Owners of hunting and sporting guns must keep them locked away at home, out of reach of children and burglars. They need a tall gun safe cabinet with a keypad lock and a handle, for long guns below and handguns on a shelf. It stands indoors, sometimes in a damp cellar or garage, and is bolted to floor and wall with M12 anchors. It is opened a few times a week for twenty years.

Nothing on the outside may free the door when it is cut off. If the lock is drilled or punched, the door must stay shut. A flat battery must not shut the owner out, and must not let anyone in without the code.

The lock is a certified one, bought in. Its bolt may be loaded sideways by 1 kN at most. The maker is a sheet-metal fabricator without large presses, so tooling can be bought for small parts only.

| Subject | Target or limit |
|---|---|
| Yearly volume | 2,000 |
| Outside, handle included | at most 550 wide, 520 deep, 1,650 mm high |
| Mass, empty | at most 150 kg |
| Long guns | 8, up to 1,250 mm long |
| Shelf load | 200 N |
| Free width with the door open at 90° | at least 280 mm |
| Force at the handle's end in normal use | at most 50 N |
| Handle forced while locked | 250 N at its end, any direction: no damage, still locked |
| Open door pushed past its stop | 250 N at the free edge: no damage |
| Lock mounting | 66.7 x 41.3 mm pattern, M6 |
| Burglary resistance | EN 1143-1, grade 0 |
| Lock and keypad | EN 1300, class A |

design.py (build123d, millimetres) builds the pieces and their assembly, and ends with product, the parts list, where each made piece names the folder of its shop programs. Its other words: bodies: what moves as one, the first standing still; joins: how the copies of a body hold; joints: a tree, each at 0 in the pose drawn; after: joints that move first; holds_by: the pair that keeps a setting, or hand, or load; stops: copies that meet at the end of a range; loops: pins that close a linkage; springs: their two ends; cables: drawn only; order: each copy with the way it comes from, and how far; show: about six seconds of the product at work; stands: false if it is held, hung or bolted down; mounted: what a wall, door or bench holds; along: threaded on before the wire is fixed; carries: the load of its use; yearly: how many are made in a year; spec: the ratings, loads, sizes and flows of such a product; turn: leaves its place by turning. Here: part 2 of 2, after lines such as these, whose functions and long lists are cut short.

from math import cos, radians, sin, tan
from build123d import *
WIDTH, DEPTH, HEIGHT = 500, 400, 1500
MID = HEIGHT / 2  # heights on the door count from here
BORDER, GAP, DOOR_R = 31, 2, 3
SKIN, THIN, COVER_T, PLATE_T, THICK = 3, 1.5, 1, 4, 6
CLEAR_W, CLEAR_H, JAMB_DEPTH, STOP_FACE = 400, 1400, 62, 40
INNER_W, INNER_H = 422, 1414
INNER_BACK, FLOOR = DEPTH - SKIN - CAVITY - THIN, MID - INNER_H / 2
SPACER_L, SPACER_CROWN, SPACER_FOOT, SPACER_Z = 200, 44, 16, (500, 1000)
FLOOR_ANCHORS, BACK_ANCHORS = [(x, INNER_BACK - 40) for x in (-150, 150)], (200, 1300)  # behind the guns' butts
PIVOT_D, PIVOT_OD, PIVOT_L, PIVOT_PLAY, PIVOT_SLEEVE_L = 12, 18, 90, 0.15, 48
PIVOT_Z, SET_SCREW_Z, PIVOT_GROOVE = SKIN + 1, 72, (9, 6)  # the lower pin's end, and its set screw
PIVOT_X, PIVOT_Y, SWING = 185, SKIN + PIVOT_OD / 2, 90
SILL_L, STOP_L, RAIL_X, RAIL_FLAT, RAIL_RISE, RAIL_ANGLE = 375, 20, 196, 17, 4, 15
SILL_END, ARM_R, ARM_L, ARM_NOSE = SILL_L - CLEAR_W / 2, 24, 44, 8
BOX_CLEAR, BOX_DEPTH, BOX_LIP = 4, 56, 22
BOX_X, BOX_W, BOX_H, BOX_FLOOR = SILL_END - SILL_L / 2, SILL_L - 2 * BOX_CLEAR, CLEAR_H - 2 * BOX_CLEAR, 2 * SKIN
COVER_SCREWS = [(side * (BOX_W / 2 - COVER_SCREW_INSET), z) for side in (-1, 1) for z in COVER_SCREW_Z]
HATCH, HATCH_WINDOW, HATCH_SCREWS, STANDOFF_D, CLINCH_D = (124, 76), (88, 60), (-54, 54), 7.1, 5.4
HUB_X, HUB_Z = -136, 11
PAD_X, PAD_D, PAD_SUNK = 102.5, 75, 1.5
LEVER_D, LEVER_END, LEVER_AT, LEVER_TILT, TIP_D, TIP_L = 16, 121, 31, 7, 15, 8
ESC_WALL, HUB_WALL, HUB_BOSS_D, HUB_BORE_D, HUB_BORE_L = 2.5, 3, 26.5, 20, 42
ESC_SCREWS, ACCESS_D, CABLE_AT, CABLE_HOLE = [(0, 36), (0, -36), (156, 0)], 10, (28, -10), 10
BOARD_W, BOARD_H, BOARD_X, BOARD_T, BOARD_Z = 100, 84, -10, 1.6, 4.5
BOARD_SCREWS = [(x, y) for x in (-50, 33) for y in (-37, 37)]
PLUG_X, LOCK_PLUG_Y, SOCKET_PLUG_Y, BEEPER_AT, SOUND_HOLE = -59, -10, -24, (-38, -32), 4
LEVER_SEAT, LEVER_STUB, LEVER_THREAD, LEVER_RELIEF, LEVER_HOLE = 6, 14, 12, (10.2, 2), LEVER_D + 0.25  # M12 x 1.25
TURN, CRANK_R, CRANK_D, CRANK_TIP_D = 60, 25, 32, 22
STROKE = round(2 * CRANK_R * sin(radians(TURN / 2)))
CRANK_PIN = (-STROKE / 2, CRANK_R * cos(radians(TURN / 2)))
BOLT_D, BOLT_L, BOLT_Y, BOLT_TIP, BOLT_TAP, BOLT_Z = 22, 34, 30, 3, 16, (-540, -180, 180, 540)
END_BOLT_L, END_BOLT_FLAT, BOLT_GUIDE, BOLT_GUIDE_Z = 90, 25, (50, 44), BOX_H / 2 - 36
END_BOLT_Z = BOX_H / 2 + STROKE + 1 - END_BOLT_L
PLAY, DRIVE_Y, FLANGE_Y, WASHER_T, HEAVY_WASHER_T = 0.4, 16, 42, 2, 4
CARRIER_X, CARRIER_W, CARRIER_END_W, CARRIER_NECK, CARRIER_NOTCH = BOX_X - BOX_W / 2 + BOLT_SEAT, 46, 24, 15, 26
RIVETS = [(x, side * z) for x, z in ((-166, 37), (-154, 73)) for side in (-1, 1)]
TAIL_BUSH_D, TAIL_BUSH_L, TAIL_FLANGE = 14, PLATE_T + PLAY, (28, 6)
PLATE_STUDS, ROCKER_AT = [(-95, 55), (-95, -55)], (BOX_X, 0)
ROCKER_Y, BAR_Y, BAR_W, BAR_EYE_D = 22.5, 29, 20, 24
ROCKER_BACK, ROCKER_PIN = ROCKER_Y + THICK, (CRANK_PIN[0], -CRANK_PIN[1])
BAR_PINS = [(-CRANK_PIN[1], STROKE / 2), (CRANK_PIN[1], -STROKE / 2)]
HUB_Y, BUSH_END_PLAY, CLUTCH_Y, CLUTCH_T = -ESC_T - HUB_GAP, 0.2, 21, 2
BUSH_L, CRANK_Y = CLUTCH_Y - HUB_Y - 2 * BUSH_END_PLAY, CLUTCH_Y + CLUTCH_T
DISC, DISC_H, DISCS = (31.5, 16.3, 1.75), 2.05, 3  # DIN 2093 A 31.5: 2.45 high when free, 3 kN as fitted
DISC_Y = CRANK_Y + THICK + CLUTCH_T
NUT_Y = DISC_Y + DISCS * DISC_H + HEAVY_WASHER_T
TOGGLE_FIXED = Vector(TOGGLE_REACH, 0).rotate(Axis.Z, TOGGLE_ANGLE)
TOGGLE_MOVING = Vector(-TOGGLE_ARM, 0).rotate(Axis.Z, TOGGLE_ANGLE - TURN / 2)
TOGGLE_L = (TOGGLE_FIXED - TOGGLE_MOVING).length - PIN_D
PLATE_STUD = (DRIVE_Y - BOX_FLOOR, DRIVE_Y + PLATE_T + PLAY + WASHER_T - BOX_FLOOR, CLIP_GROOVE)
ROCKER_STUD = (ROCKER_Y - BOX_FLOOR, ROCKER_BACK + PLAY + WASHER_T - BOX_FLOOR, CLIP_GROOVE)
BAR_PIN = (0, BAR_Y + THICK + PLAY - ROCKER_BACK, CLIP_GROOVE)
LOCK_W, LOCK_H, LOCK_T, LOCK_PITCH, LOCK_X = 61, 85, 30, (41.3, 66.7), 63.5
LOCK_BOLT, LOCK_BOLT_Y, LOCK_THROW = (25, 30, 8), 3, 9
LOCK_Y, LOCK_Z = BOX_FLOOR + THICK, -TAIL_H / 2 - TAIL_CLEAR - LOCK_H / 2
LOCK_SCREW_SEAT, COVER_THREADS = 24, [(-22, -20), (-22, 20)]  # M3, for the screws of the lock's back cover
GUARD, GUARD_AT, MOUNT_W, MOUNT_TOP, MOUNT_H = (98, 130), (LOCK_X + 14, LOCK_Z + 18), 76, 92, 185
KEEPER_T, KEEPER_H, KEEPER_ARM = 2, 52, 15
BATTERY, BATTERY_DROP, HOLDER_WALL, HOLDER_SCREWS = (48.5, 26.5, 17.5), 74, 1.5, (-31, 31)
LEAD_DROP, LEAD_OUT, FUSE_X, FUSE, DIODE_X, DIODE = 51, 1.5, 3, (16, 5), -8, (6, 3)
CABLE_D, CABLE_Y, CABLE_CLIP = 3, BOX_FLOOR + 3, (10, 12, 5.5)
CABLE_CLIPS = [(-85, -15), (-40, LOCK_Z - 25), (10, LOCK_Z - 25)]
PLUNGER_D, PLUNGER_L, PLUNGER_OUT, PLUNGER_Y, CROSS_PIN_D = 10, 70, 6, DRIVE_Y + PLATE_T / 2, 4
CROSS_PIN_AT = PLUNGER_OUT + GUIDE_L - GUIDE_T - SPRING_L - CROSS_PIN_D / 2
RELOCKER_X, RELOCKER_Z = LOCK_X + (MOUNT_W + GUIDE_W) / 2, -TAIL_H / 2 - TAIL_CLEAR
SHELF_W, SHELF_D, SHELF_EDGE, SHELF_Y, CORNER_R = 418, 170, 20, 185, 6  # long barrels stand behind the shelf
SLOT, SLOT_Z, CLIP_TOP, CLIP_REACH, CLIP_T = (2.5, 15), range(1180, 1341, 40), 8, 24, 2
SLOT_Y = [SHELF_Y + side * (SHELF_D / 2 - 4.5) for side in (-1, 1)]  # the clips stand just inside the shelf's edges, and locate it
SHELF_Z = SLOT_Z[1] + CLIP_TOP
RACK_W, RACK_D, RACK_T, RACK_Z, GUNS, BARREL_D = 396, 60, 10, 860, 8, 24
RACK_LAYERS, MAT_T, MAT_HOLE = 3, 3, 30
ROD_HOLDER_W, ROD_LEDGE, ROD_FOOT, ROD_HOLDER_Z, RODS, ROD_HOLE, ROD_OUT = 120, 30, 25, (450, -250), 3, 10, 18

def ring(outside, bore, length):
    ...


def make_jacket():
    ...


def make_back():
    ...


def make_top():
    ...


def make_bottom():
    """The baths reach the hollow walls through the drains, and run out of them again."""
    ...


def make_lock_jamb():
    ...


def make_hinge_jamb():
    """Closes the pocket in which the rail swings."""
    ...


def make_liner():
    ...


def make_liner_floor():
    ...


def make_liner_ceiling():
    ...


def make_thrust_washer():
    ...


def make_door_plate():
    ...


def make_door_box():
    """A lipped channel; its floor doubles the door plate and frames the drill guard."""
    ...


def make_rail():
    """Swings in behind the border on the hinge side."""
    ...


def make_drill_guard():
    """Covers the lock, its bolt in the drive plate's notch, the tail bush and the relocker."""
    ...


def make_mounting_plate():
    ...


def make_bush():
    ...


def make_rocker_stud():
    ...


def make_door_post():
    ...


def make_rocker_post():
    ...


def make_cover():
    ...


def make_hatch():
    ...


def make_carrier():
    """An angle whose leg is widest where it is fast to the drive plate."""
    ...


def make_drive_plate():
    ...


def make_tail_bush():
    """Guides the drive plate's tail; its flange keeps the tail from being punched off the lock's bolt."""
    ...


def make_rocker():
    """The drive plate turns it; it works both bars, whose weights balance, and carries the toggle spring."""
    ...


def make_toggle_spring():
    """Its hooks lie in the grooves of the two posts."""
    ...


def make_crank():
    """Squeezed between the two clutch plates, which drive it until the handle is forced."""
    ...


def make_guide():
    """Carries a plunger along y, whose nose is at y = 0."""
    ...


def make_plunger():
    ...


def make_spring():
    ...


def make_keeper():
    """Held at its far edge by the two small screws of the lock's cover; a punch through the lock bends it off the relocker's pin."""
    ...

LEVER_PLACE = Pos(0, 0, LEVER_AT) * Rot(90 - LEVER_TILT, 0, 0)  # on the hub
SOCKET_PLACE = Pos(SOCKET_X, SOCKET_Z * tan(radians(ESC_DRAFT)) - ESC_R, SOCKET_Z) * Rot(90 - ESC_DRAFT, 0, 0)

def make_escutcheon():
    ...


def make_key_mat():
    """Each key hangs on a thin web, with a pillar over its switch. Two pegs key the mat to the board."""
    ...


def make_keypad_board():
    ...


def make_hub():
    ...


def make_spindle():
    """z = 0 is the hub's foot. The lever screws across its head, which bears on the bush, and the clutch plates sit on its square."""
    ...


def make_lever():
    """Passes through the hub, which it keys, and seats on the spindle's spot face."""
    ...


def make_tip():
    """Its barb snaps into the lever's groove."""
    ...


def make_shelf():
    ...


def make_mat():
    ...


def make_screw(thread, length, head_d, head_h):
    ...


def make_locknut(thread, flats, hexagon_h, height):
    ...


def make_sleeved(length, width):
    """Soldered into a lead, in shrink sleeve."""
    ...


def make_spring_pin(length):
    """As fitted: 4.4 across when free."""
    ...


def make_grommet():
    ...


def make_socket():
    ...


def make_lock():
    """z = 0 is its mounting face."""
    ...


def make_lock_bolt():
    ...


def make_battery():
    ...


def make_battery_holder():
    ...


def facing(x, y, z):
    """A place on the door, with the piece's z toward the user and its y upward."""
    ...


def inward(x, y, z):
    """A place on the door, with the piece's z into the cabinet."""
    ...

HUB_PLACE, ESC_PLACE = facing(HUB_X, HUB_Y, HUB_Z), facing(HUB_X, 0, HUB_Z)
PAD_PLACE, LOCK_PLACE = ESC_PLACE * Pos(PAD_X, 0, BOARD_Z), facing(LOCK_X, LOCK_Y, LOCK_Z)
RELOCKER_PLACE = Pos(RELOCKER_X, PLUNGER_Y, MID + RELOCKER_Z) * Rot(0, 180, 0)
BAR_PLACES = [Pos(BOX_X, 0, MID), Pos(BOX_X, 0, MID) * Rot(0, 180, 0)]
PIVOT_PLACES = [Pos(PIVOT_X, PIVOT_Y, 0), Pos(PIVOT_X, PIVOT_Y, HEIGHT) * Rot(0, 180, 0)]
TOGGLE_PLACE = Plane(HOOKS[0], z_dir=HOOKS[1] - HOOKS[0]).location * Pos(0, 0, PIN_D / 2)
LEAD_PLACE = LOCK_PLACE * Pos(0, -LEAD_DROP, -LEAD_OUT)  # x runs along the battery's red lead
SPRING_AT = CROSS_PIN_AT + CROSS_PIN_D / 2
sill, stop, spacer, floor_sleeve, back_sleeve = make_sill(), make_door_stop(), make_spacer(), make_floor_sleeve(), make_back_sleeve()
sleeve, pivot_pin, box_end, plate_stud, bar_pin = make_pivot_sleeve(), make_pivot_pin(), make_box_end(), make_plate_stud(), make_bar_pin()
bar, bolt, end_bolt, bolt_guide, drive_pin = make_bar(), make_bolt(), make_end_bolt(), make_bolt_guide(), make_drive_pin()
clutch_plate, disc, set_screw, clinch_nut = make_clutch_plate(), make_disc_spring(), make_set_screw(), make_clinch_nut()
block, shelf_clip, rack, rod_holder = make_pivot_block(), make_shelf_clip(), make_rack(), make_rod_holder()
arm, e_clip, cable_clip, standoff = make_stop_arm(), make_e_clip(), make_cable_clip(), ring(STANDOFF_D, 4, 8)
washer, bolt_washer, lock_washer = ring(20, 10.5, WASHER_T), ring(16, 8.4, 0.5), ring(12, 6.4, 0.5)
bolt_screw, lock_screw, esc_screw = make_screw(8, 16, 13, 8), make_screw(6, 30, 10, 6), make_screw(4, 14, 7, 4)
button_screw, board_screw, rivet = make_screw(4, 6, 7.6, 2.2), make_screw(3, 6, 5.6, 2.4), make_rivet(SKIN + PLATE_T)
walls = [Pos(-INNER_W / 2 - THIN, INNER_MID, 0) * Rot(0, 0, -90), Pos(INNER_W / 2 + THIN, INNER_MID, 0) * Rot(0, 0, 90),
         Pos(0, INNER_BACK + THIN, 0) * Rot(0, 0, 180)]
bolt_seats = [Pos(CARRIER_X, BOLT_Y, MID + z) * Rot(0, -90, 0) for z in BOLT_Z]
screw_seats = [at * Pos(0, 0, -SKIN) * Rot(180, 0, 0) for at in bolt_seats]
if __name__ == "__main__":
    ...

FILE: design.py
    screw_seats += [at * Pos(0, BAR_Y + THICK, END_BOLT_Z + END_BOLT_FLAT / 2) * Rot(-90, 0, 0) for at in BAR_PLACES]
    bar_pins = [inward(BOX_X + x, ROCKER_BACK, z) for x, z in BAR_PINS]
    grooves = [inward(x, BOX_FLOOR + PLATE_STUD[1], z) for x, z in PLATE_STUDS] + [inward(BOX_X, BOX_FLOOR + ROCKER_STUD[1], 0)]

    battery_z, cover_y, tail_y = LOCK_Z - BATTERY_DROP, BOX_DEPTH + COVER_T, DRIVE_Y + TAIL_BUSH_L
    lock_seats = [inward(LOCK_X, LOCK_Y + LOCK_SCREW_SEAT, LOCK_Z) * at for at in GridLocations(*LOCK_PITCH, 2, 2)]
    assembly = Compound(children=[
        Pos(0, 0, MID) * make_jacket(),  # Jacket-1
        facing(0, DEPTH, -MID) * make_back(),  # Back-1
        Pos(0, 0, HEIGHT - SKIN) * make_top(),  # Top-1
        Pos(0, 0, 0) * make_bottom(),  # Bottom-1
        Pos(-CLEAR_W / 2, 0, MID) * make_lock_jamb(),  # Lock jamb-1
        *[Pos(BOX_X, 0, MID + side * CLEAR_H / 2) * Rot(0, side * 90, 0) * sill for side in (-1, 1)],  # Sill
        facing(SILL_END, JAMB_DEPTH, 0) * make_hinge_jamb(),  # Hinge jamb-1
        *[Pos(SILL_END, JAMB_DEPTH - SKIN, z) * stop for z in (SKIN, MID + BOX_H / 2 - THICK)],  # Door stop
        Pos(0, 0, MID) * make_liner(),  # Liner-1
        Pos(0, 0, FLOOR - THIN) * make_liner_floor(),  # Liner floor-1
        Pos(0, 0, FLOOR + INNER_H) * make_liner_ceiling(),  # Liner ceiling-1
        *[wall * Pos(0, 0, z) * Rot(90, 0, 0) * spacer for wall in walls for z in SPACER_Z],  # Spacer
        *[Pos(x, y, 0) * floor_sleeve for x, y in FLOOR_ANCHORS],  # Floor sleeve
        *[facing(0, DEPTH, z - MID) * back_sleeve for z in BACK_ANCHORS],  # Back sleeve
        *[at * Pos(0, 0, SKIN) * block for at in PIVOT_PLACES],  # Pivot block
        *[at * Pos(0, 0, BORDER + GAP) * sleeve for at in PIVOT_PLACES],  # Pivot sleeve
        *[at * Pos(0, 0, PIVOT_Z) * pivot_pin for at in PIVOT_PLACES],  # Pivot pin
        *[at * Pos(0, PIVOT_GROOVE[0] / 2 + 6, SET_SCREW_Z) * Rot(-90, 0, 0) * set_screw for at in PIVOT_PLACES],  # Set screw
        Pos(PIVOT_X, PIVOT_Y, BORDER) * make_thrust_washer(),  # Thrust washer-1
        Pos(0, 0, FLOOR) * make_mat(),  # Mat-1
        *[Pos(0, INNER_BACK, RACK_Z + layer * RACK_T) * rack for layer in range(RACK_LAYERS)],  # Rack
        *[Pos(side * INNER_W / 2, y, SLOT_Z[1]) * Rot(90, 90 + side * 90, 0) * shelf_clip for side in (-1, 1) for y in SLOT_Y],  # Shelf clip
        Pos(0, SHELF_Y, SHELF_Z) * make_shelf(),  # Shelf-1
        facing(0, SKIN, 0) * make_door_plate(),  # Door plate-1
        Pos(0, 0, MID) * make_door_box(),  # Door box-1
        *[at * Pos(0, 0, BOX_H / 2 - SKIN) * box_end for at in BAR_PLACES],  # Box end
        *[at * Pos(0, 0, BOLT_GUIDE_Z) * bolt_guide for at in BAR_PLACES],  # Bolt guide
        Pos(RAIL_X, SKIN, MID) * make_rail(),  # Rail-1
        *[Pos(0, 0, MID + z) * arm for z in (-BOX_H / 2, BOX_H / 2 - THICK)],  # Stop arm
        *[facing(BOX_X + x, BOX_DEPTH, z) * standoff for x, z in COVER_SCREWS],  # Cover standoff
        facing(GUARD_AT[0], BOX_FLOOR, GUARD_AT[1]) * make_drill_guard(),  # Drill guard-1
        LOCK_PLACE * make_mounting_plate(),  # Mounting plate-1
        inward(HUB_X, HUB_Y + BUSH_END_PLAY, HUB_Z) * make_bush(),  # Bush-1
        *[inward(x, BOX_FLOOR, z) * plate_stud for x, z in PLATE_STUDS],  # Plate stud
        inward(BOX_X, BOX_FLOOR, 0) * make_rocker_stud(),  # Rocker stud-1
        inward(BOX_X + TOGGLE_FIXED.X, BOX_FLOOR, TOGGLE_FIXED.Y) * make_door_post(),  # Door post-1
        *[at * Pos(0, 0, -WASHER_T) * washer for at in grooves],  # Stud washer
        *[at * e_clip for at in grooves + [at * Pos(0, 0, BAR_PIN[1]) for at in bar_pins]],  # E-clip
        inward(LOCK_X, LOCK_Y, 0) * ring(21, 8.4, HEAVY_WASHER_T),  # Tail washer-1
        inward(LOCK_X, tail_y, 0) * make_tail_bush(),  # Tail bush-1
        inward(LOCK_X, tail_y + TAIL_FLANGE[1], 0) * make_screw(8, 20, 13, 8),  # Tail screw-1
        Pos(CARRIER_X, 0, MID) * make_carrier(),  # Carrier-1
        facing(0, DRIVE_Y + PLATE_T, 0) * make_drive_plate(),  # Drive plate-1
        *[inward(x, DRIVE_Y + PLATE_T, z) * rivet for x, z in RIVETS],  # Carrier rivet
        facing(BOX_X, ROCKER_BACK, 0) * make_rocker(),  # Rocker-1
        facing(BOX_X + ROCKER_PIN[0], ROCKER_Y, ROCKER_PIN[1]) * drive_pin,  # Drive pin-1
        *[at * bar_pin for at in bar_pins],  # Bar pin
        inward(BOX_X + TOGGLE_MOVING.X, ROCKER_BACK, TOGGLE_MOVING.Y) * make_rocker_post(),  # Rocker post-1
        TOGGLE_PLACE * make_toggle_spring(),  # Toggle spring-1

        *[at * Pos(0, BAR_Y + THICK, 0) * Rot(90, 0, 0) * bar for at in BAR_PLACES],  # Bar
        *[at * bolt for at in bolt_seats],  # Bolt
        *[at * Pos(0, BOLT_Y, END_BOLT_Z) * end_bolt for at in BAR_PLACES],  # End bolt

        *[at * bolt_washer for at in screw_seats],  # Bolt washer
        *[at * Pos(0, 0, 0.5) * bolt_screw for at in screw_seats],  # Bolt screw
        facing(HUB_X, CRANK_Y + THICK, HUB_Z) * make_crank(),  # Crank-1
        facing(HUB_X + CRANK_PIN[0], CRANK_Y, HUB_Z + CRANK_PIN[1]) * drive_pin,  # Drive pin-2
        *[inward(HUB_X, y, HUB_Z) * clutch_plate for y in (CLUTCH_Y, CRANK_Y + THICK)],  # Clutch plate
        *[inward(HUB_X, DISC_Y + (n + n % 2) * DISC_H, HUB_Z) * Rot(180 * n, 0, 0) * disc for n in range(DISCS)],  # Disc spring
        inward(HUB_X, NUT_Y - HEAVY_WASHER_T, HUB_Z) * ring(25, 10.5, HEAVY_WASHER_T),  # Crank washer-1
        inward(HUB_X, NUT_Y, HUB_Z) * make_locknut(10, 16, 8.4, 11.4),  # Locknut-1
        RELOCKER_PLACE * Pos(0, BOX_FLOOR - PLUNGER_Y, 0) * Rot(90, 0, 0) * make_guide(),  # Guide-1
        RELOCKER_PLACE * make_plunger(),  # Plunger-1
        RELOCKER_PLACE * Pos(0, 0, SPRING_AT) * make_spring(),  # Spring-1
        RELOCKER_PLACE * Pos(0, -9, CROSS_PIN_AT) * Rot(-90, 0, 0) * make_spring_pin(40),  # Relocker pin-1
        LOCK_PLACE * make_lock(),  # Lock-1
        facing(LOCK_X, LOCK_Y + LOCK_BOLT_Y, LOCK_Z + LOCK_H / 2 + LOCK_THROW) * make_lock_bolt(),  # Lock bolt-1
        facing(LOCK_X, LOCK_Y + LOCK_T + KEEPER_T, LOCK_Z) * make_keeper(),  # Keeper-1
        *[inward(LOCK_X + x, LOCK_Y + LOCK_T + KEEPER_T, LOCK_Z + z) * board_screw for x, z in COVER_THREADS],  # Keeper screw
        *[at * lock_washer for at in lock_seats],  # Lock washer
        *[at * Pos(0, 0, 0.5) * lock_screw for at in lock_seats],  # Lock screw
        inward(LOCK_X, LOCK_Y, battery_z) * make_battery_holder(),  # Battery holder-1
        *[inward(LOCK_X + x, LOCK_Y + HOLDER_WALL, battery_z) * button_screw for x in HOLDER_SCREWS],  # Holder screw
        inward(LOCK_X, LOCK_Y + HOLDER_WALL, battery_z) * make_battery(),  # Battery-1
        LEAD_PLACE * Pos(FUSE_X, 0) * make_sleeved(*FUSE),  # Fuse-1
        LEAD_PLACE * Pos(DIODE_X, 0) * make_sleeved(*DIODE),  # Diode-1
        *[inward(x, BOX_FLOOR, z) * cable_clip for x, z in CABLE_CLIPS],  # Cable clip
        facing(BOX_X, cover_y, 0) * make_cover(),  # Cover-1
        *[facing(LOCK_X + x, BOX_DEPTH, battery_z) * clinch_nut for x in HATCH_SCREWS],  # Hatch nut
        *[Pos(BOX_X, cover_y, MID + z) * rod_holder for z in ROD_HOLDER_Z],  # Rod holder
        facing(LOCK_X, cover_y + COVER_T, battery_z) * make_hatch(),  # Hatch-1
        *[inward(BOX_X + x, cover_y, z) * button_screw for x, z in COVER_SCREWS],  # Cover screw
        *[inward(LOCK_X + x, cover_y + COVER_T, battery_z) * button_screw for x in HATCH_SCREWS],  # Hatch screw
        inward(HUB_X + CABLE_AT[0], 0, HUB_Z + CABLE_AT[1]) * make_grommet(),  # Grommet-1
        ESC_PLACE * make_escutcheon(),  # Escutcheon-1
        *[inward(HUB_X + x, BOX_FLOOR, HUB_Z + z) * esc_screw for x, z in ESC_SCREWS],  # Escutcheon screw
        ESC_PLACE * SOCKET_PLACE * make_socket(),  # Emergency socket-1
        PAD_PLACE * make_key_mat(),  # Key mat-1
        PAD_PLACE * Pos(0, 0, -BOARD_T) * make_keypad_board(),  # Keypad board-1
        *[inward(HUB_X + PAD_X + x, BOARD_T - BOARD_Z, HUB_Z + z) * board_screw for x, z in BOARD_SCREWS],  # Board screw
        HUB_PLACE * make_spindle(),  # Spindle-1
        HUB_PLACE * make_hub(),  # Hub-1
        HUB_PLACE * LEVER_PLACE * make_lever(),  # Lever-1
        HUB_PLACE * LEVER_PLACE * Pos(0, 0, LEVER_END) * make_tip(),  # Tip-1
    ])

PAINT, ZINC = "#50585b paint", "zinc steel"
SATIN = "aluminium"
S235, S355, DC01, WEAR = "mild steel S235", "structural steel S355", "steel DC01", "wear steel 450 HB"
LOCK = "electronic safe lock 9 V, sprung motor bolt, EN 1300 class A, open-collector serial port for the safe maker's keypad"
FRONT, REAR, LEFT, RIGHT, ABOVE, BELOW = [0, -1, 0], [0, 1, 0], [-1, 0, 0], [1, 0, 0], [0, 0, 1], [0, 0, -1]
PIVOT, HUB, BARS = [PIVOT_X, PIVOT_Y, MID], [HUB_X, CLUTCH_Y, MID + HUB_Z], ["top bar", "bottom bar"]
LEVER_AXIS, HOLDER_TOP = list(Plane(HUB_PLACE * LEVER_PLACE).z_dir), BATTERY[1] / 2 - 1 - BATTERY_DROP


def made(material, finish, *names, **more):
    return {name: {"folder": name.lower().replace(" ", "_"), "material": material, "finish": finish, **more} for name in names}


def copies(name, last, first=1):
    return [f"{name}-{n}" for n in range(first, last + 1)]


def welds(base, *others):
    return [[other, base, "weld"] for other in others]


def put(names, way, travel):
    return {"put": [names] if isinstance(names, str) else names, "from": way, "travel": travel}


def group(name, first, *steps):
    return {"group": name, "steps": [{"put": [first]}, *steps]}


def point(place, *at):
    return list((place * Pos(*at)).position)


def cable(d, finish, *through):
    return {"d": d, "finish": finish, "through": [["door", at, way] for at, way in through]}


product = {
    "name": "Gun cabinet with keypad lock",
    "yearly": 2000,
    "pieces": {
        # Cut edges are dressed before coating; bores, threads and sliding faces are masked, and all but the clutch greased
        **made(S235, PAINT, "Jacket", "Back", "Top", "Bottom", "Lock jamb", "Sill", "Hinge jamb", "Floor sleeve", "Back sleeve",
               "Pivot block", "Pivot sleeve", "Door plate", "Door box", "Box end", "Rail", "Mounting plate", "Bush", "Guide",
               "Bolt guide", "Plate stud", "Rocker stud", "Door post"),
        **made(S355, PAINT, "Door stop", "Stop arm"),
        **made(DC01, PAINT, "Liner", "Liner floor", "Liner ceiling", "Spacer", "Cover", "Hatch", "Rod holder", "Shelf"),
        **made(S235, ZINC, "Carrier", "Bar", "Keeper", "Drive pin", "Bar pin", "Rocker post"),
        **made(S355, ZINC, "Crank", "Rocker", "Drive plate"),
        **made("free-cutting steel 11SMnPb30", ZINC, "Tail bush"),
        **made(S235, ZINC, "Shelf clip"),
        **made("steel C45", ZINC, "Pivot pin"),
        **made("steel C45", "blackened steel", "Plunger"),
        **made("steel C45", ZINC, "Spindle", threads=[
            {"male": False, "d": LEVER_THREAD, "pitch": 1.25, "from": point(LEVER_PLACE, 0, 0, LEVER_SEAT), "to": point(LEVER_PLACE, 0, 0, -HUB_BORE_D / 2)}]),
        **made("free-cutting steel 11SMnPb30", "chrome", "Bolt", "End bolt"),
        **made("alloy steel 42CrMo4", SATIN, "Lever", threads=[
            {"male": True, "d": LEVER_THREAD, "pitch": 1.25, "from": [0, 0, LEVER_SEAT - LEVER_STUB], "to": [0, 0, LEVER_SEAT - LEVER_RELIEF[1]]}]),
        **made("zinc", SATIN, "Escutcheon", "Hub"),
        **made(WEAR, "blackened steel", "Drill guard"),
        **made("brass C260", "brass", "Thrust washer", "Clutch plate"),
        **made("spring steel", "steel", "Spring", "Toggle spring"),
        **made("TPE", "black plastic", "Tip"),
        **made("silicone", "black rubber", "Key mat"),  # each key sinks 0.5 on its web, and has no joint
        **made("FR4", "green plastic", "Keypad board"),
        **made("foam", "dark grey foam", "Rack"),
        **made("rubber EPDM", "black rubber", "Mat"),
        "Lock": {"bought": LOCK, "finish": "black paint", "material": "zinc", "grams": 420, "threads": [
            {"male": False, "d": 3, "pitch": 0.5, "from": [x, y, -LOCK_T], "to": [x, y, 6 - LOCK_T]} for x, y in COVER_THREADS]},
        "Lock bolt": {"bought": LOCK, "finish": "brass", "material": "brass", "grams": 50},
        "Battery": {"bought": "9 V battery 6LR61", "finish": "black paint", "material": "steel", "grams": 46},
        "Battery holder": {"bought": "9 V battery holder with spring clips and leads", "finish": "black plastic", "material": "ABS", "grams": 10},
        "Fuse": {"bought": "resettable strap fuse 0.75 A 15 V, sleeved", "finish": "yellow plastic", "material": "PVC", "grams": 1},
        "Diode": {"bought": "Schottky diode 1N5819 1 A 40 V, sleeved", "finish": "black plastic", "material": "PVC", "grams": 0.5},
        "Cable clip": {"bought": "self-adhesive cable clip for 3 mm", "finish": "white plastic", "material": "PA6", "grams": 0.5},
        "Disc spring": {"bought": "disc spring DIN 2093 A 31.5 x 16.3 x 1.75", "finish": "blackened steel", "material": "spring steel", "grams": 8},
        "Crank washer": {"bought": "heavy washer DIN 7349 M10", "finish": ZINC, "material": "steel", "grams": 13},
        "Tail washer": {"bought": "heavy washer DIN 7349 M8", "finish": ZINC, "material": "steel", "grams": 9},
        "Relocker pin": {"bought": "slotted spring pin ISO 8752 4 x 40", "finish": "blackened steel", "material": "spring steel", "grams": 2},
        "Grommet": {"bought": "push-in grommet, bore 6, for a 10 hole in 6 of sheet", "finish": "black rubber", "material": "rubber", "grams": 1},
        **{name: {"bought": size} for name, size in {
            "Bolt screw": "ISO4762 M8x16", "Lock screw": "ISO4762 M6x30", "Escutcheon screw": "ISO4762 M4x14", "Board screw": "ISO7045 M3x6",
            "Cover screw": "ISO7380 M4x6", "Hatch screw": "ISO7380 M4x6", "Holder screw": "ISO7380 M4x6",
            "Tail screw": "ISO4762 M8x20", "Keeper screw": "ISO7045 M3x6", "Set screw": "ISO4026 M5x6",
            "Stud washer": "ISO7089 M10", "Bolt washer": "DIN137 M8", "Lock washer": "DIN137 M6",
            "Locknut": "ISO7040 M10", "Carrier rivet": "RIVET 6x7", "E-clip": "DIN6799 8",
            "Cover standoff": "STANDOFF M4x8", "Hatch nut": "CLINCH M4", "Emergency socket": "JACK 5.5x2.1"}.items()},
    },
    "bodies": {
        "body": ["Jacket-1"],
        # The relocker's plunger springs up 14 only when the keeper is punched off; it rides with the door
        "door": ["Door plate-1", "Door box-1", *copies("Box end", 2), "Rail-1", *copies("Pivot sleeve", 2), "Drill guard-1", "Mounting plate-1",
                 *copies("Pivot pin", 2), *copies("Set screw", 2), *copies("Bolt guide", 2), "Tail washer-1", "Tail bush-1", "Tail screw-1",
                 *copies("Stop arm", 2), *copies("Cover standoff", 8), *copies("Lock washer", 4), "Fuse-1", "Diode-1", *copies("Cable clip", 3),
                 "Bush-1", *copies("Plate stud", 2), "Rocker stud-1", "Door post-1", "Toggle spring-1", *copies("Stud washer", 3), *copies("E-clip", 3),
                 "Guide-1", "Plunger-1", "Spring-1", "Relocker pin-1", "Lock-1", "Keeper-1", *copies("Keeper screw", 2), *copies("Lock screw", 4),
                 "Battery holder-1", *copies("Holder screw", 2), "Battery-1", "Cover-1", *copies("Hatch nut", 2), *copies("Rod holder", 2), "Hatch-1",
                 *copies("Cover screw", 8), *copies("Hatch screw", 2), "Grommet-1", "Escutcheon-1", *copies("Escutcheon screw", 3),
                 "Emergency socket-1", "Key mat-1", "Keypad board-1", *copies("Board screw", 4)],
        # The clutch slips only when the handle is forced, and has no joint
        "handle": ["Spindle-1", "Hub-1", "Lever-1", "Tip-1", "Crank-1", "Drive pin-2", *copies("Clutch plate", 2), *copies("Disc spring", DISCS),
                   "Crank washer-1", "Locknut-1"],
        "carrier": ["Drive plate-1", "Carrier-1", *copies("Carrier rivet", 4), *copies("Bolt", 4), *copies("Bolt washer", 4), *copies("Bolt screw", 4)],
        "rocker": ["Rocker-1", "Drive pin-1", *copies("Bar pin", 2), "Rocker post-1", *copies("E-clip", 5, 4)],
        "top bar": ["Bar-1", "End bolt-1", "Bolt washer-5", "Bolt screw-5"],
        "bottom bar": ["Bar-2", "End bolt-2", "Bolt washer-6", "Bolt screw-6"],
        "lock bolt": ["Lock bolt-1"],
    },
    "joins": [
        # MIG welds; the outer seams are ground flush
        *welds("Jacket-1", "Back-1", "Top-1", "Bottom-1", "Lock jamb-1", "Hinge jamb-1", *copies("Sill", 2), *copies("Pivot block", 2),
               *copies("Spacer", 4)),
        *welds("Lock jamb-1", *copies("Sill", 2), "Liner-1"),
        *welds("Hinge jamb-1", *copies("Sill", 2), *copies("Door stop", 2), "Liner-1"),
        *welds("Sill-1", "Door stop-1", "Liner floor-1"), *welds("Sill-2", "Door stop-2", "Liner ceiling-1"),
        *welds("Liner-1", "Liner floor-1", "Liner ceiling-1", *copies("Spacer", 6)),
        *welds("Bottom-1", "Pivot block-1", *copies("Floor sleeve", 2)), *welds("Top-1", "Pivot block-2"),
        *welds("Back-1", "Top-1", "Bottom-1", *copies("Back sleeve", 2)),
        *welds("Door plate-1", "Door box-1", "Rail-1", "Bush-1", *copies("Pivot sleeve", 2)),
        *[pair for n in (1, 2) for pair in welds(f"Stop arm-{n}", "Door plate-1", "Door box-1", "Rail-1", f"Pivot sleeve-{n}")],
        *welds("Door box-1", *copies("Box end", 2), *copies("Bolt guide", 2), "Mounting plate-1", "Bush-1", *copies("Plate stud", 2), "Rocker stud-1",
               "Door post-1", "Guide-1"),
        *welds("Mounting plate-1", "Guide-1"),
        # Plug welds on the pins, spot welds on the cover
        *welds("Rocker-1", "Drive pin-1", *copies("Bar pin", 2), "Rocker post-1"), *welds("Crank-1", "Drive pin-2"),
        *welds("Cover-1", *copies("Rod holder", 2)),
        ["Tip-1", "Lever-1", "snap"], ["Relocker pin-1", "Plunger-1", "press"],
        ["Hub-1", "Spindle-1", "glue"],  # retaining compound, against rattle
        *[[insert, sheet, "press"] for sheet, name, count in (("Door box-1", "Cover standoff", 8), ("Cover-1", "Hatch nut", 2))
          for insert in copies(name, count)],
        ["Battery-1", "Battery holder-1", "snap"],
        # These stick on by adhesive backing. Thread locker, which has no join here, holds the lever, the socket
        # and all screws but those of cover and hatch
        *[[clip, "Door box-1", "glue"] for clip in copies("Cable clip", 3)],
        ["Fuse-1", "Mounting plate-1", "glue"], ["Diode-1", "Mounting plate-1", "glue"],
        ["Mat-1", "Liner floor-1", "glue"], *[[layer, "Liner-1", "glue"] for layer in copies("Rack", RACK_LAYERS)],
        ["Rack-2", "Rack-1", "glue"], ["Rack-3", "Rack-2", "glue"],
        *[pair for clip in copies("Shelf clip", 4) for pair in ([clip, "Liner-1", "rests"], ["Shelf-1", clip, "rests"])],
    ],
    "joints": [
        {"name": "door", "type": "hinge", "on": "body", "moves": "door", "at": PIVOT, "axis": ABOVE, "range": [0, SWING],
         "after": {"lock": LOCK_THROW, "lever": TURN}},
        {"name": "lock", "type": "slide", "on": "door", "moves": "lock bolt", "at": [LOCK_X, PLUNGER_Y, MID + RELOCKER_Z], "axis": BELOW,
         "range": [0, LOCK_THROW], "holds_by": ["Lock bolt-1", "Lock-1"]},
        {"name": "lever", "type": "hinge", "on": "door", "moves": "handle", "at": HUB, "axis": REAR, "range": [0, TURN],
         "after": {"lock": LOCK_THROW}, "holds_by": ["Drive plate-1", "Plate stud-1"]},
        {"name": "side bolts", "type": "slide", "on": "door", "moves": "carrier", "at": [BOX_X, PLUNGER_Y, MID], "axis": RIGHT},
        {"name": "rocker", "type": "hinge", "on": "door", "moves": "rocker", "at": [BOX_X, ROCKER_Y + THICK / 2, MID], "axis": FRONT},
        *[{"name": bar, "type": "hinge", "on": "rocker", "moves": bar, "at": [BOX_X + x, BAR_Y + THICK / 2, MID + z], "axis": FRONT}
          for bar, (x, z) in zip(BARS, BAR_PINS)],
    ],
    "loops": [
        {"between": ["carrier", "handle"], "type": "slot", "at": [HUB_X + CRANK_PIN[0], PLUNGER_Y, MID + HUB_Z + CRANK_PIN[1]], "axis": REAR, "along": ABOVE},
        {"between": ["carrier", "rocker"], "type": "slot", "at": [BOX_X + ROCKER_PIN[0], PLUNGER_Y, MID + ROCKER_PIN[1]], "axis": REAR, "along": ABOVE},
        *[{"between": ["door", bar], "type": "slot", "at": point(at, 0, BOLT_Y, BOX_H / 2 - SKIN), "axis": REAR, "along": ABOVE}
          for bar, at in zip(BARS, BAR_PLACES)],
    ],
    "springs": [{"copy": "Toggle spring-1", "from": ["door", point(TOGGLE_PLACE, 0, 0, 0)], "to": ["rocker", point(TOGGLE_PLACE, 0, 0, TOGGLE_L)]}],
    "stops": [
        {"joint": "door", "at": 0, "between": ["Door plate-1", "Lock jamb-1"]},
        {"joint": "door", "at": SWING, "between": ["Stop arm-1", "Door stop-1"]},
        {"joint": "door", "at": SWING, "between": ["Stop arm-2", "Door stop-2"]},
        *[{"joint": "lever", "at": end, "between": ["Drive plate-1", "Plate stud-1"]} for end in (0, TURN)],
    ],
    "cables": [
        # Four cores from the keypad to the lock, under the boltwork
        cable(CABLE_D, "grey plastic", (point(PAD_PLACE, PLUG_X, LOCK_PLUG_Y, 2), LEFT), (point(ESC_PLACE, *CABLE_AT, 0), REAR),
              (point(ESC_PLACE, *CABLE_AT, -BOX_FLOOR), REAR),
              *[([x + side * CABLE_CLIP[0] / 2, CABLE_Y, MID + z], RIGHT) for x, z in CABLE_CLIPS for side in (-1, 1)],
              (point(LOCK_PLACE, -LOCK_W / 2, -25, -15), RIGHT)),
        # The battery's plus runs to the lock through the fuse, and through the diode that keeps the emergency supply from charging it
        cable(1.4, "red plastic", (point(LOCK_PLACE, 25, HOLDER_TOP, -4), ABOVE), (point(LEAD_PLACE, FUSE_X + FUSE[0], 0, 0), LEFT)),
        cable(1.4, "red plastic", (point(LEAD_PLACE, FUSE_X, 0, 0), LEFT), (point(LEAD_PLACE, DIODE_X + DIODE[0], 0, 0), LEFT)),
        cable(1.4, "red plastic", (point(LEAD_PLACE, DIODE_X, 0, 0), LEFT), (point(LOCK_PLACE, -13, -LOCK_H / 2, -4), ABOVE)),
        cable(1.4, "black plastic", (point(LOCK_PLACE, -25, HOLDER_TOP, -4), ABOVE), (point(LOCK_PLACE, -16, -LOCK_H / 2, -4), ABOVE)),
        # Both leads of the emergency socket to the keypad
        *[cable(1, colour, (point(ESC_PLACE * SOCKET_PLACE, side, 0, -13), ABOVE), (point(PAD_PLACE, PLUG_X, SOCKET_PLUG_Y - side / 2, 2), RIGHT))
          for side, colour in ((-1.25, "red plastic"), (1.25, "black plastic"))],
    ],
    "order": [
        {"put": ["Jacket-1"]}, put(copies("Pivot block", 2), REAR, DEPTH), put("Lock jamb-1", REAR, DEPTH), put(copies("Sill", 2), REAR, DEPTH),
        put(copies("Door stop", 2), REAR, DEPTH), put("Hinge jamb-1", REAR, DEPTH),

        group("liner", "Liner-1", put("Liner floor-1", BELOW, 20), put("Liner ceiling-1", ABOVE, 20), put(copies("Spacer", 2), LEFT, 20),
              put(copies("Spacer", 4, 3), RIGHT, 20), put(copies("Spacer", 6, 5), REAR, 20)),
        put("@liner", REAR, DEPTH), put("Bottom-1", BELOW, 20), put("Top-1", ABOVE, 20), put("Back-1", REAR, 20),
        put(copies("Floor sleeve", 2), BELOW, 50), put(copies("Back sleeve", 2), REAR, 50),
        # The body is dipped in phosphate, drained and powder coated here
        {"put": ["Mat-1"], "path": [[0, 0, 20], [0, -DEPTH, 0]]},

        *[put(layer, FRONT, DEPTH) for layer in copies("Rack", RACK_LAYERS)],
        {"put": copies("Shelf clip", 2), "path": [[0, 0, 6.5], [40, 0, 0], [0, -DEPTH, 0]]},
        {"put": copies("Shelf clip", 4, 3), "path": [[0, 0, 6.5], [-40, 0, 0], [0, -DEPTH, 0]]},
        {"put": ["Shelf-1"], "turn": {"at": [-SHELF_W / 2, SHELF_Y, SHELF_Z], "axis": FRONT, "angle": 30}, "path": [[25, 0, 0], [0, -DEPTH, 0]]},
        group("door", "Door plate-1", put(copies("Pivot sleeve", 2), REAR, 30), put("Rail-1", REAR, 30), put("Door box-1", REAR, 30),
              put("Box end-1", ABOVE, 40), put("Box end-2", BELOW, 40), put(copies("Stop arm", 2), REAR, 60),
              put(["Bush-1", *copies("Plate stud", 2), "Rocker stud-1", "Door post-1", *copies("Bolt guide", 2), "Drill guard-1"], REAR, 80),
              put("Mounting plate-1", REAR, 80), put("Guide-1", REAR, 80),
              # The door is powder coated here
              put(copies("Cover standoff", 8) + copies("Cable clip", 3), REAR, 80), put("Grommet-1", REAR, 80),
              group("keypad", "Escutcheon-1", put("Emergency socket-1", list(Plane(ESC_PLACE * SOCKET_PLACE).z_dir), 20), put("Key mat-1", REAR, 20),
                    put("Keypad board-1", REAR, 20), put(copies("Board screw", 4), REAR, 20)),
              put("@keypad", FRONT, 30), put(copies("Escutcheon screw", 3), REAR, 80),
              group("handle", "Spindle-1", put("Hub-1", FRONT, 50), put("Lever-1", LEVER_AXIS, 50), put("Tip-1", LEVER_AXIS, 20)),
              put("@handle", FRONT, 80),
              group("carrier", "Carrier-1", put("Drive plate-1", REAR, 40), put(copies("Carrier rivet", 4), REAR, 40)),
              put("Tail washer-1", REAR, 60), {"put": ["@carrier"], "path": [[20, 0, 0], [0, 60, 0]]},
              put([*copies("Stud washer", 2), "Tail bush-1"], REAR, 60), put("Tail screw-1", REAR, 60),
              group("rocker", "Rocker-1", put("Drive pin-1", FRONT, 20), put([*copies("Bar pin", 2), "Rocker post-1"], REAR, 20)),
              put("@rocker", REAR, 60), put("Stud washer-3", REAR, 60), {"put": copies("E-clip", 3), "path": [[-10, 0, 0], [0, 60, 0]]},
              put(copies("Bolt", 4), LEFT, 50), put("End bolt-1", ABOVE, 80), put("End bolt-2", BELOW, 80), put(copies("Bar", 2), REAR, 60),
              {"put": copies("E-clip", 5, 4), "path": [[-14, 0, 0], [0, 60, 0]]},
              {"put": copies("Bolt washer", 4), "path": [[30, 0, 0], [0, 60, 0]]}, put(copies("Bolt washer", 6, 5), REAR, 60),
              {"put": copies("Bolt screw", 4), "path": [[30, 0, 0], [0, 60, 0]]}, put(copies("Bolt screw", 6, 5), REAR, 60),
              put("Toggle spring-1", REAR, 60), put("Clutch plate-1", REAR, 60),
              group("crank", "Crank-1", put("Drive pin-2", FRONT, 20)), put("@crank", REAR, 60),
              *[put(name, REAR, 60) for name in ("Clutch plate-2", *copies("Disc spring", DISCS), "Crank washer-1", "Locknut-1", "Spring-1")],
              {"put": ["Plunger-1"], "path": [[0, 0, -60], [0, 60, 0]]}, put("Relocker pin-1", REAR, 60), put(["Lock-1", "Lock bolt-1"], REAR, 60),
              put(copies("Lock washer", 4), REAR, 60), put([*copies("Lock screw", 4), "Battery holder-1"], REAR, 60),
              put("Keeper-1", REAR, 60), put(copies("Keeper screw", 2), REAR, 60),
              put([*copies("Holder screw", 2), "Fuse-1", "Diode-1", "Battery-1"], REAR, 60),
              group("cover", "Cover-1", put(copies("Rod holder", 2), REAR, 20), put(copies("Hatch nut", 2), FRONT, 20)),
              put("@cover", REAR, 30), put([*copies("Cover screw", 8), "Hatch-1"], REAR, 40), put(copies("Hatch screw", 2), REAR, 40),
              put("Pivot pin-1", BELOW, PIVOT_L), put("Pivot pin-2", ABOVE, PIVOT_L), put(copies("Set screw", 2), REAR, 60)),
        put("Thrust washer-1", FRONT, 100),
        # The door is hung open, with its bolts and pivot pins drawn in; then the pins are pushed home and their set screws tightened
        {**put("@door", FRONT, 120), "turn": {"at": PIVOT, "axis": ABOVE, "angle": SWING}},
    ],
    "show": [
        {"light": True, "seconds": 0.7}, {"move": {"lock": LOCK_THROW}, "seconds": 0.3}, {"move": {"lever": TURN}, "seconds": 1},
        {"move": {"door": SWING}, "seconds": 2}, {"move": {"lever": 0}, "seconds": 1}, {"move": {"lever": TURN}, "seconds": 1},
    ],
    "carries": [{"on": ["Shelf-1"], "newtons": 200}, {"on": ["Liner floor-1"], "newtons": 40 * GUNS}],
    # Loose, it would tip at 12 degrees shut and at 7 open. It is bolted to floor and wall by four M12 anchors, which aren't drawn
    "stands": False, "mounted": copies("Floor sleeve", 2),
    "spec": {
        "size": [WIDTH, DEPTH + 68, HEIGHT], "grams": 132000, "volts": 9,
        "work": [{"drive": "lever", "by": "hand", "out": "side bolts", "travel": STROKE, "newtons": 100}],
        "loads": [{"joint": "lever", "newtons": 250}, {"joint": "door", "newtons": 250}],
    },
}
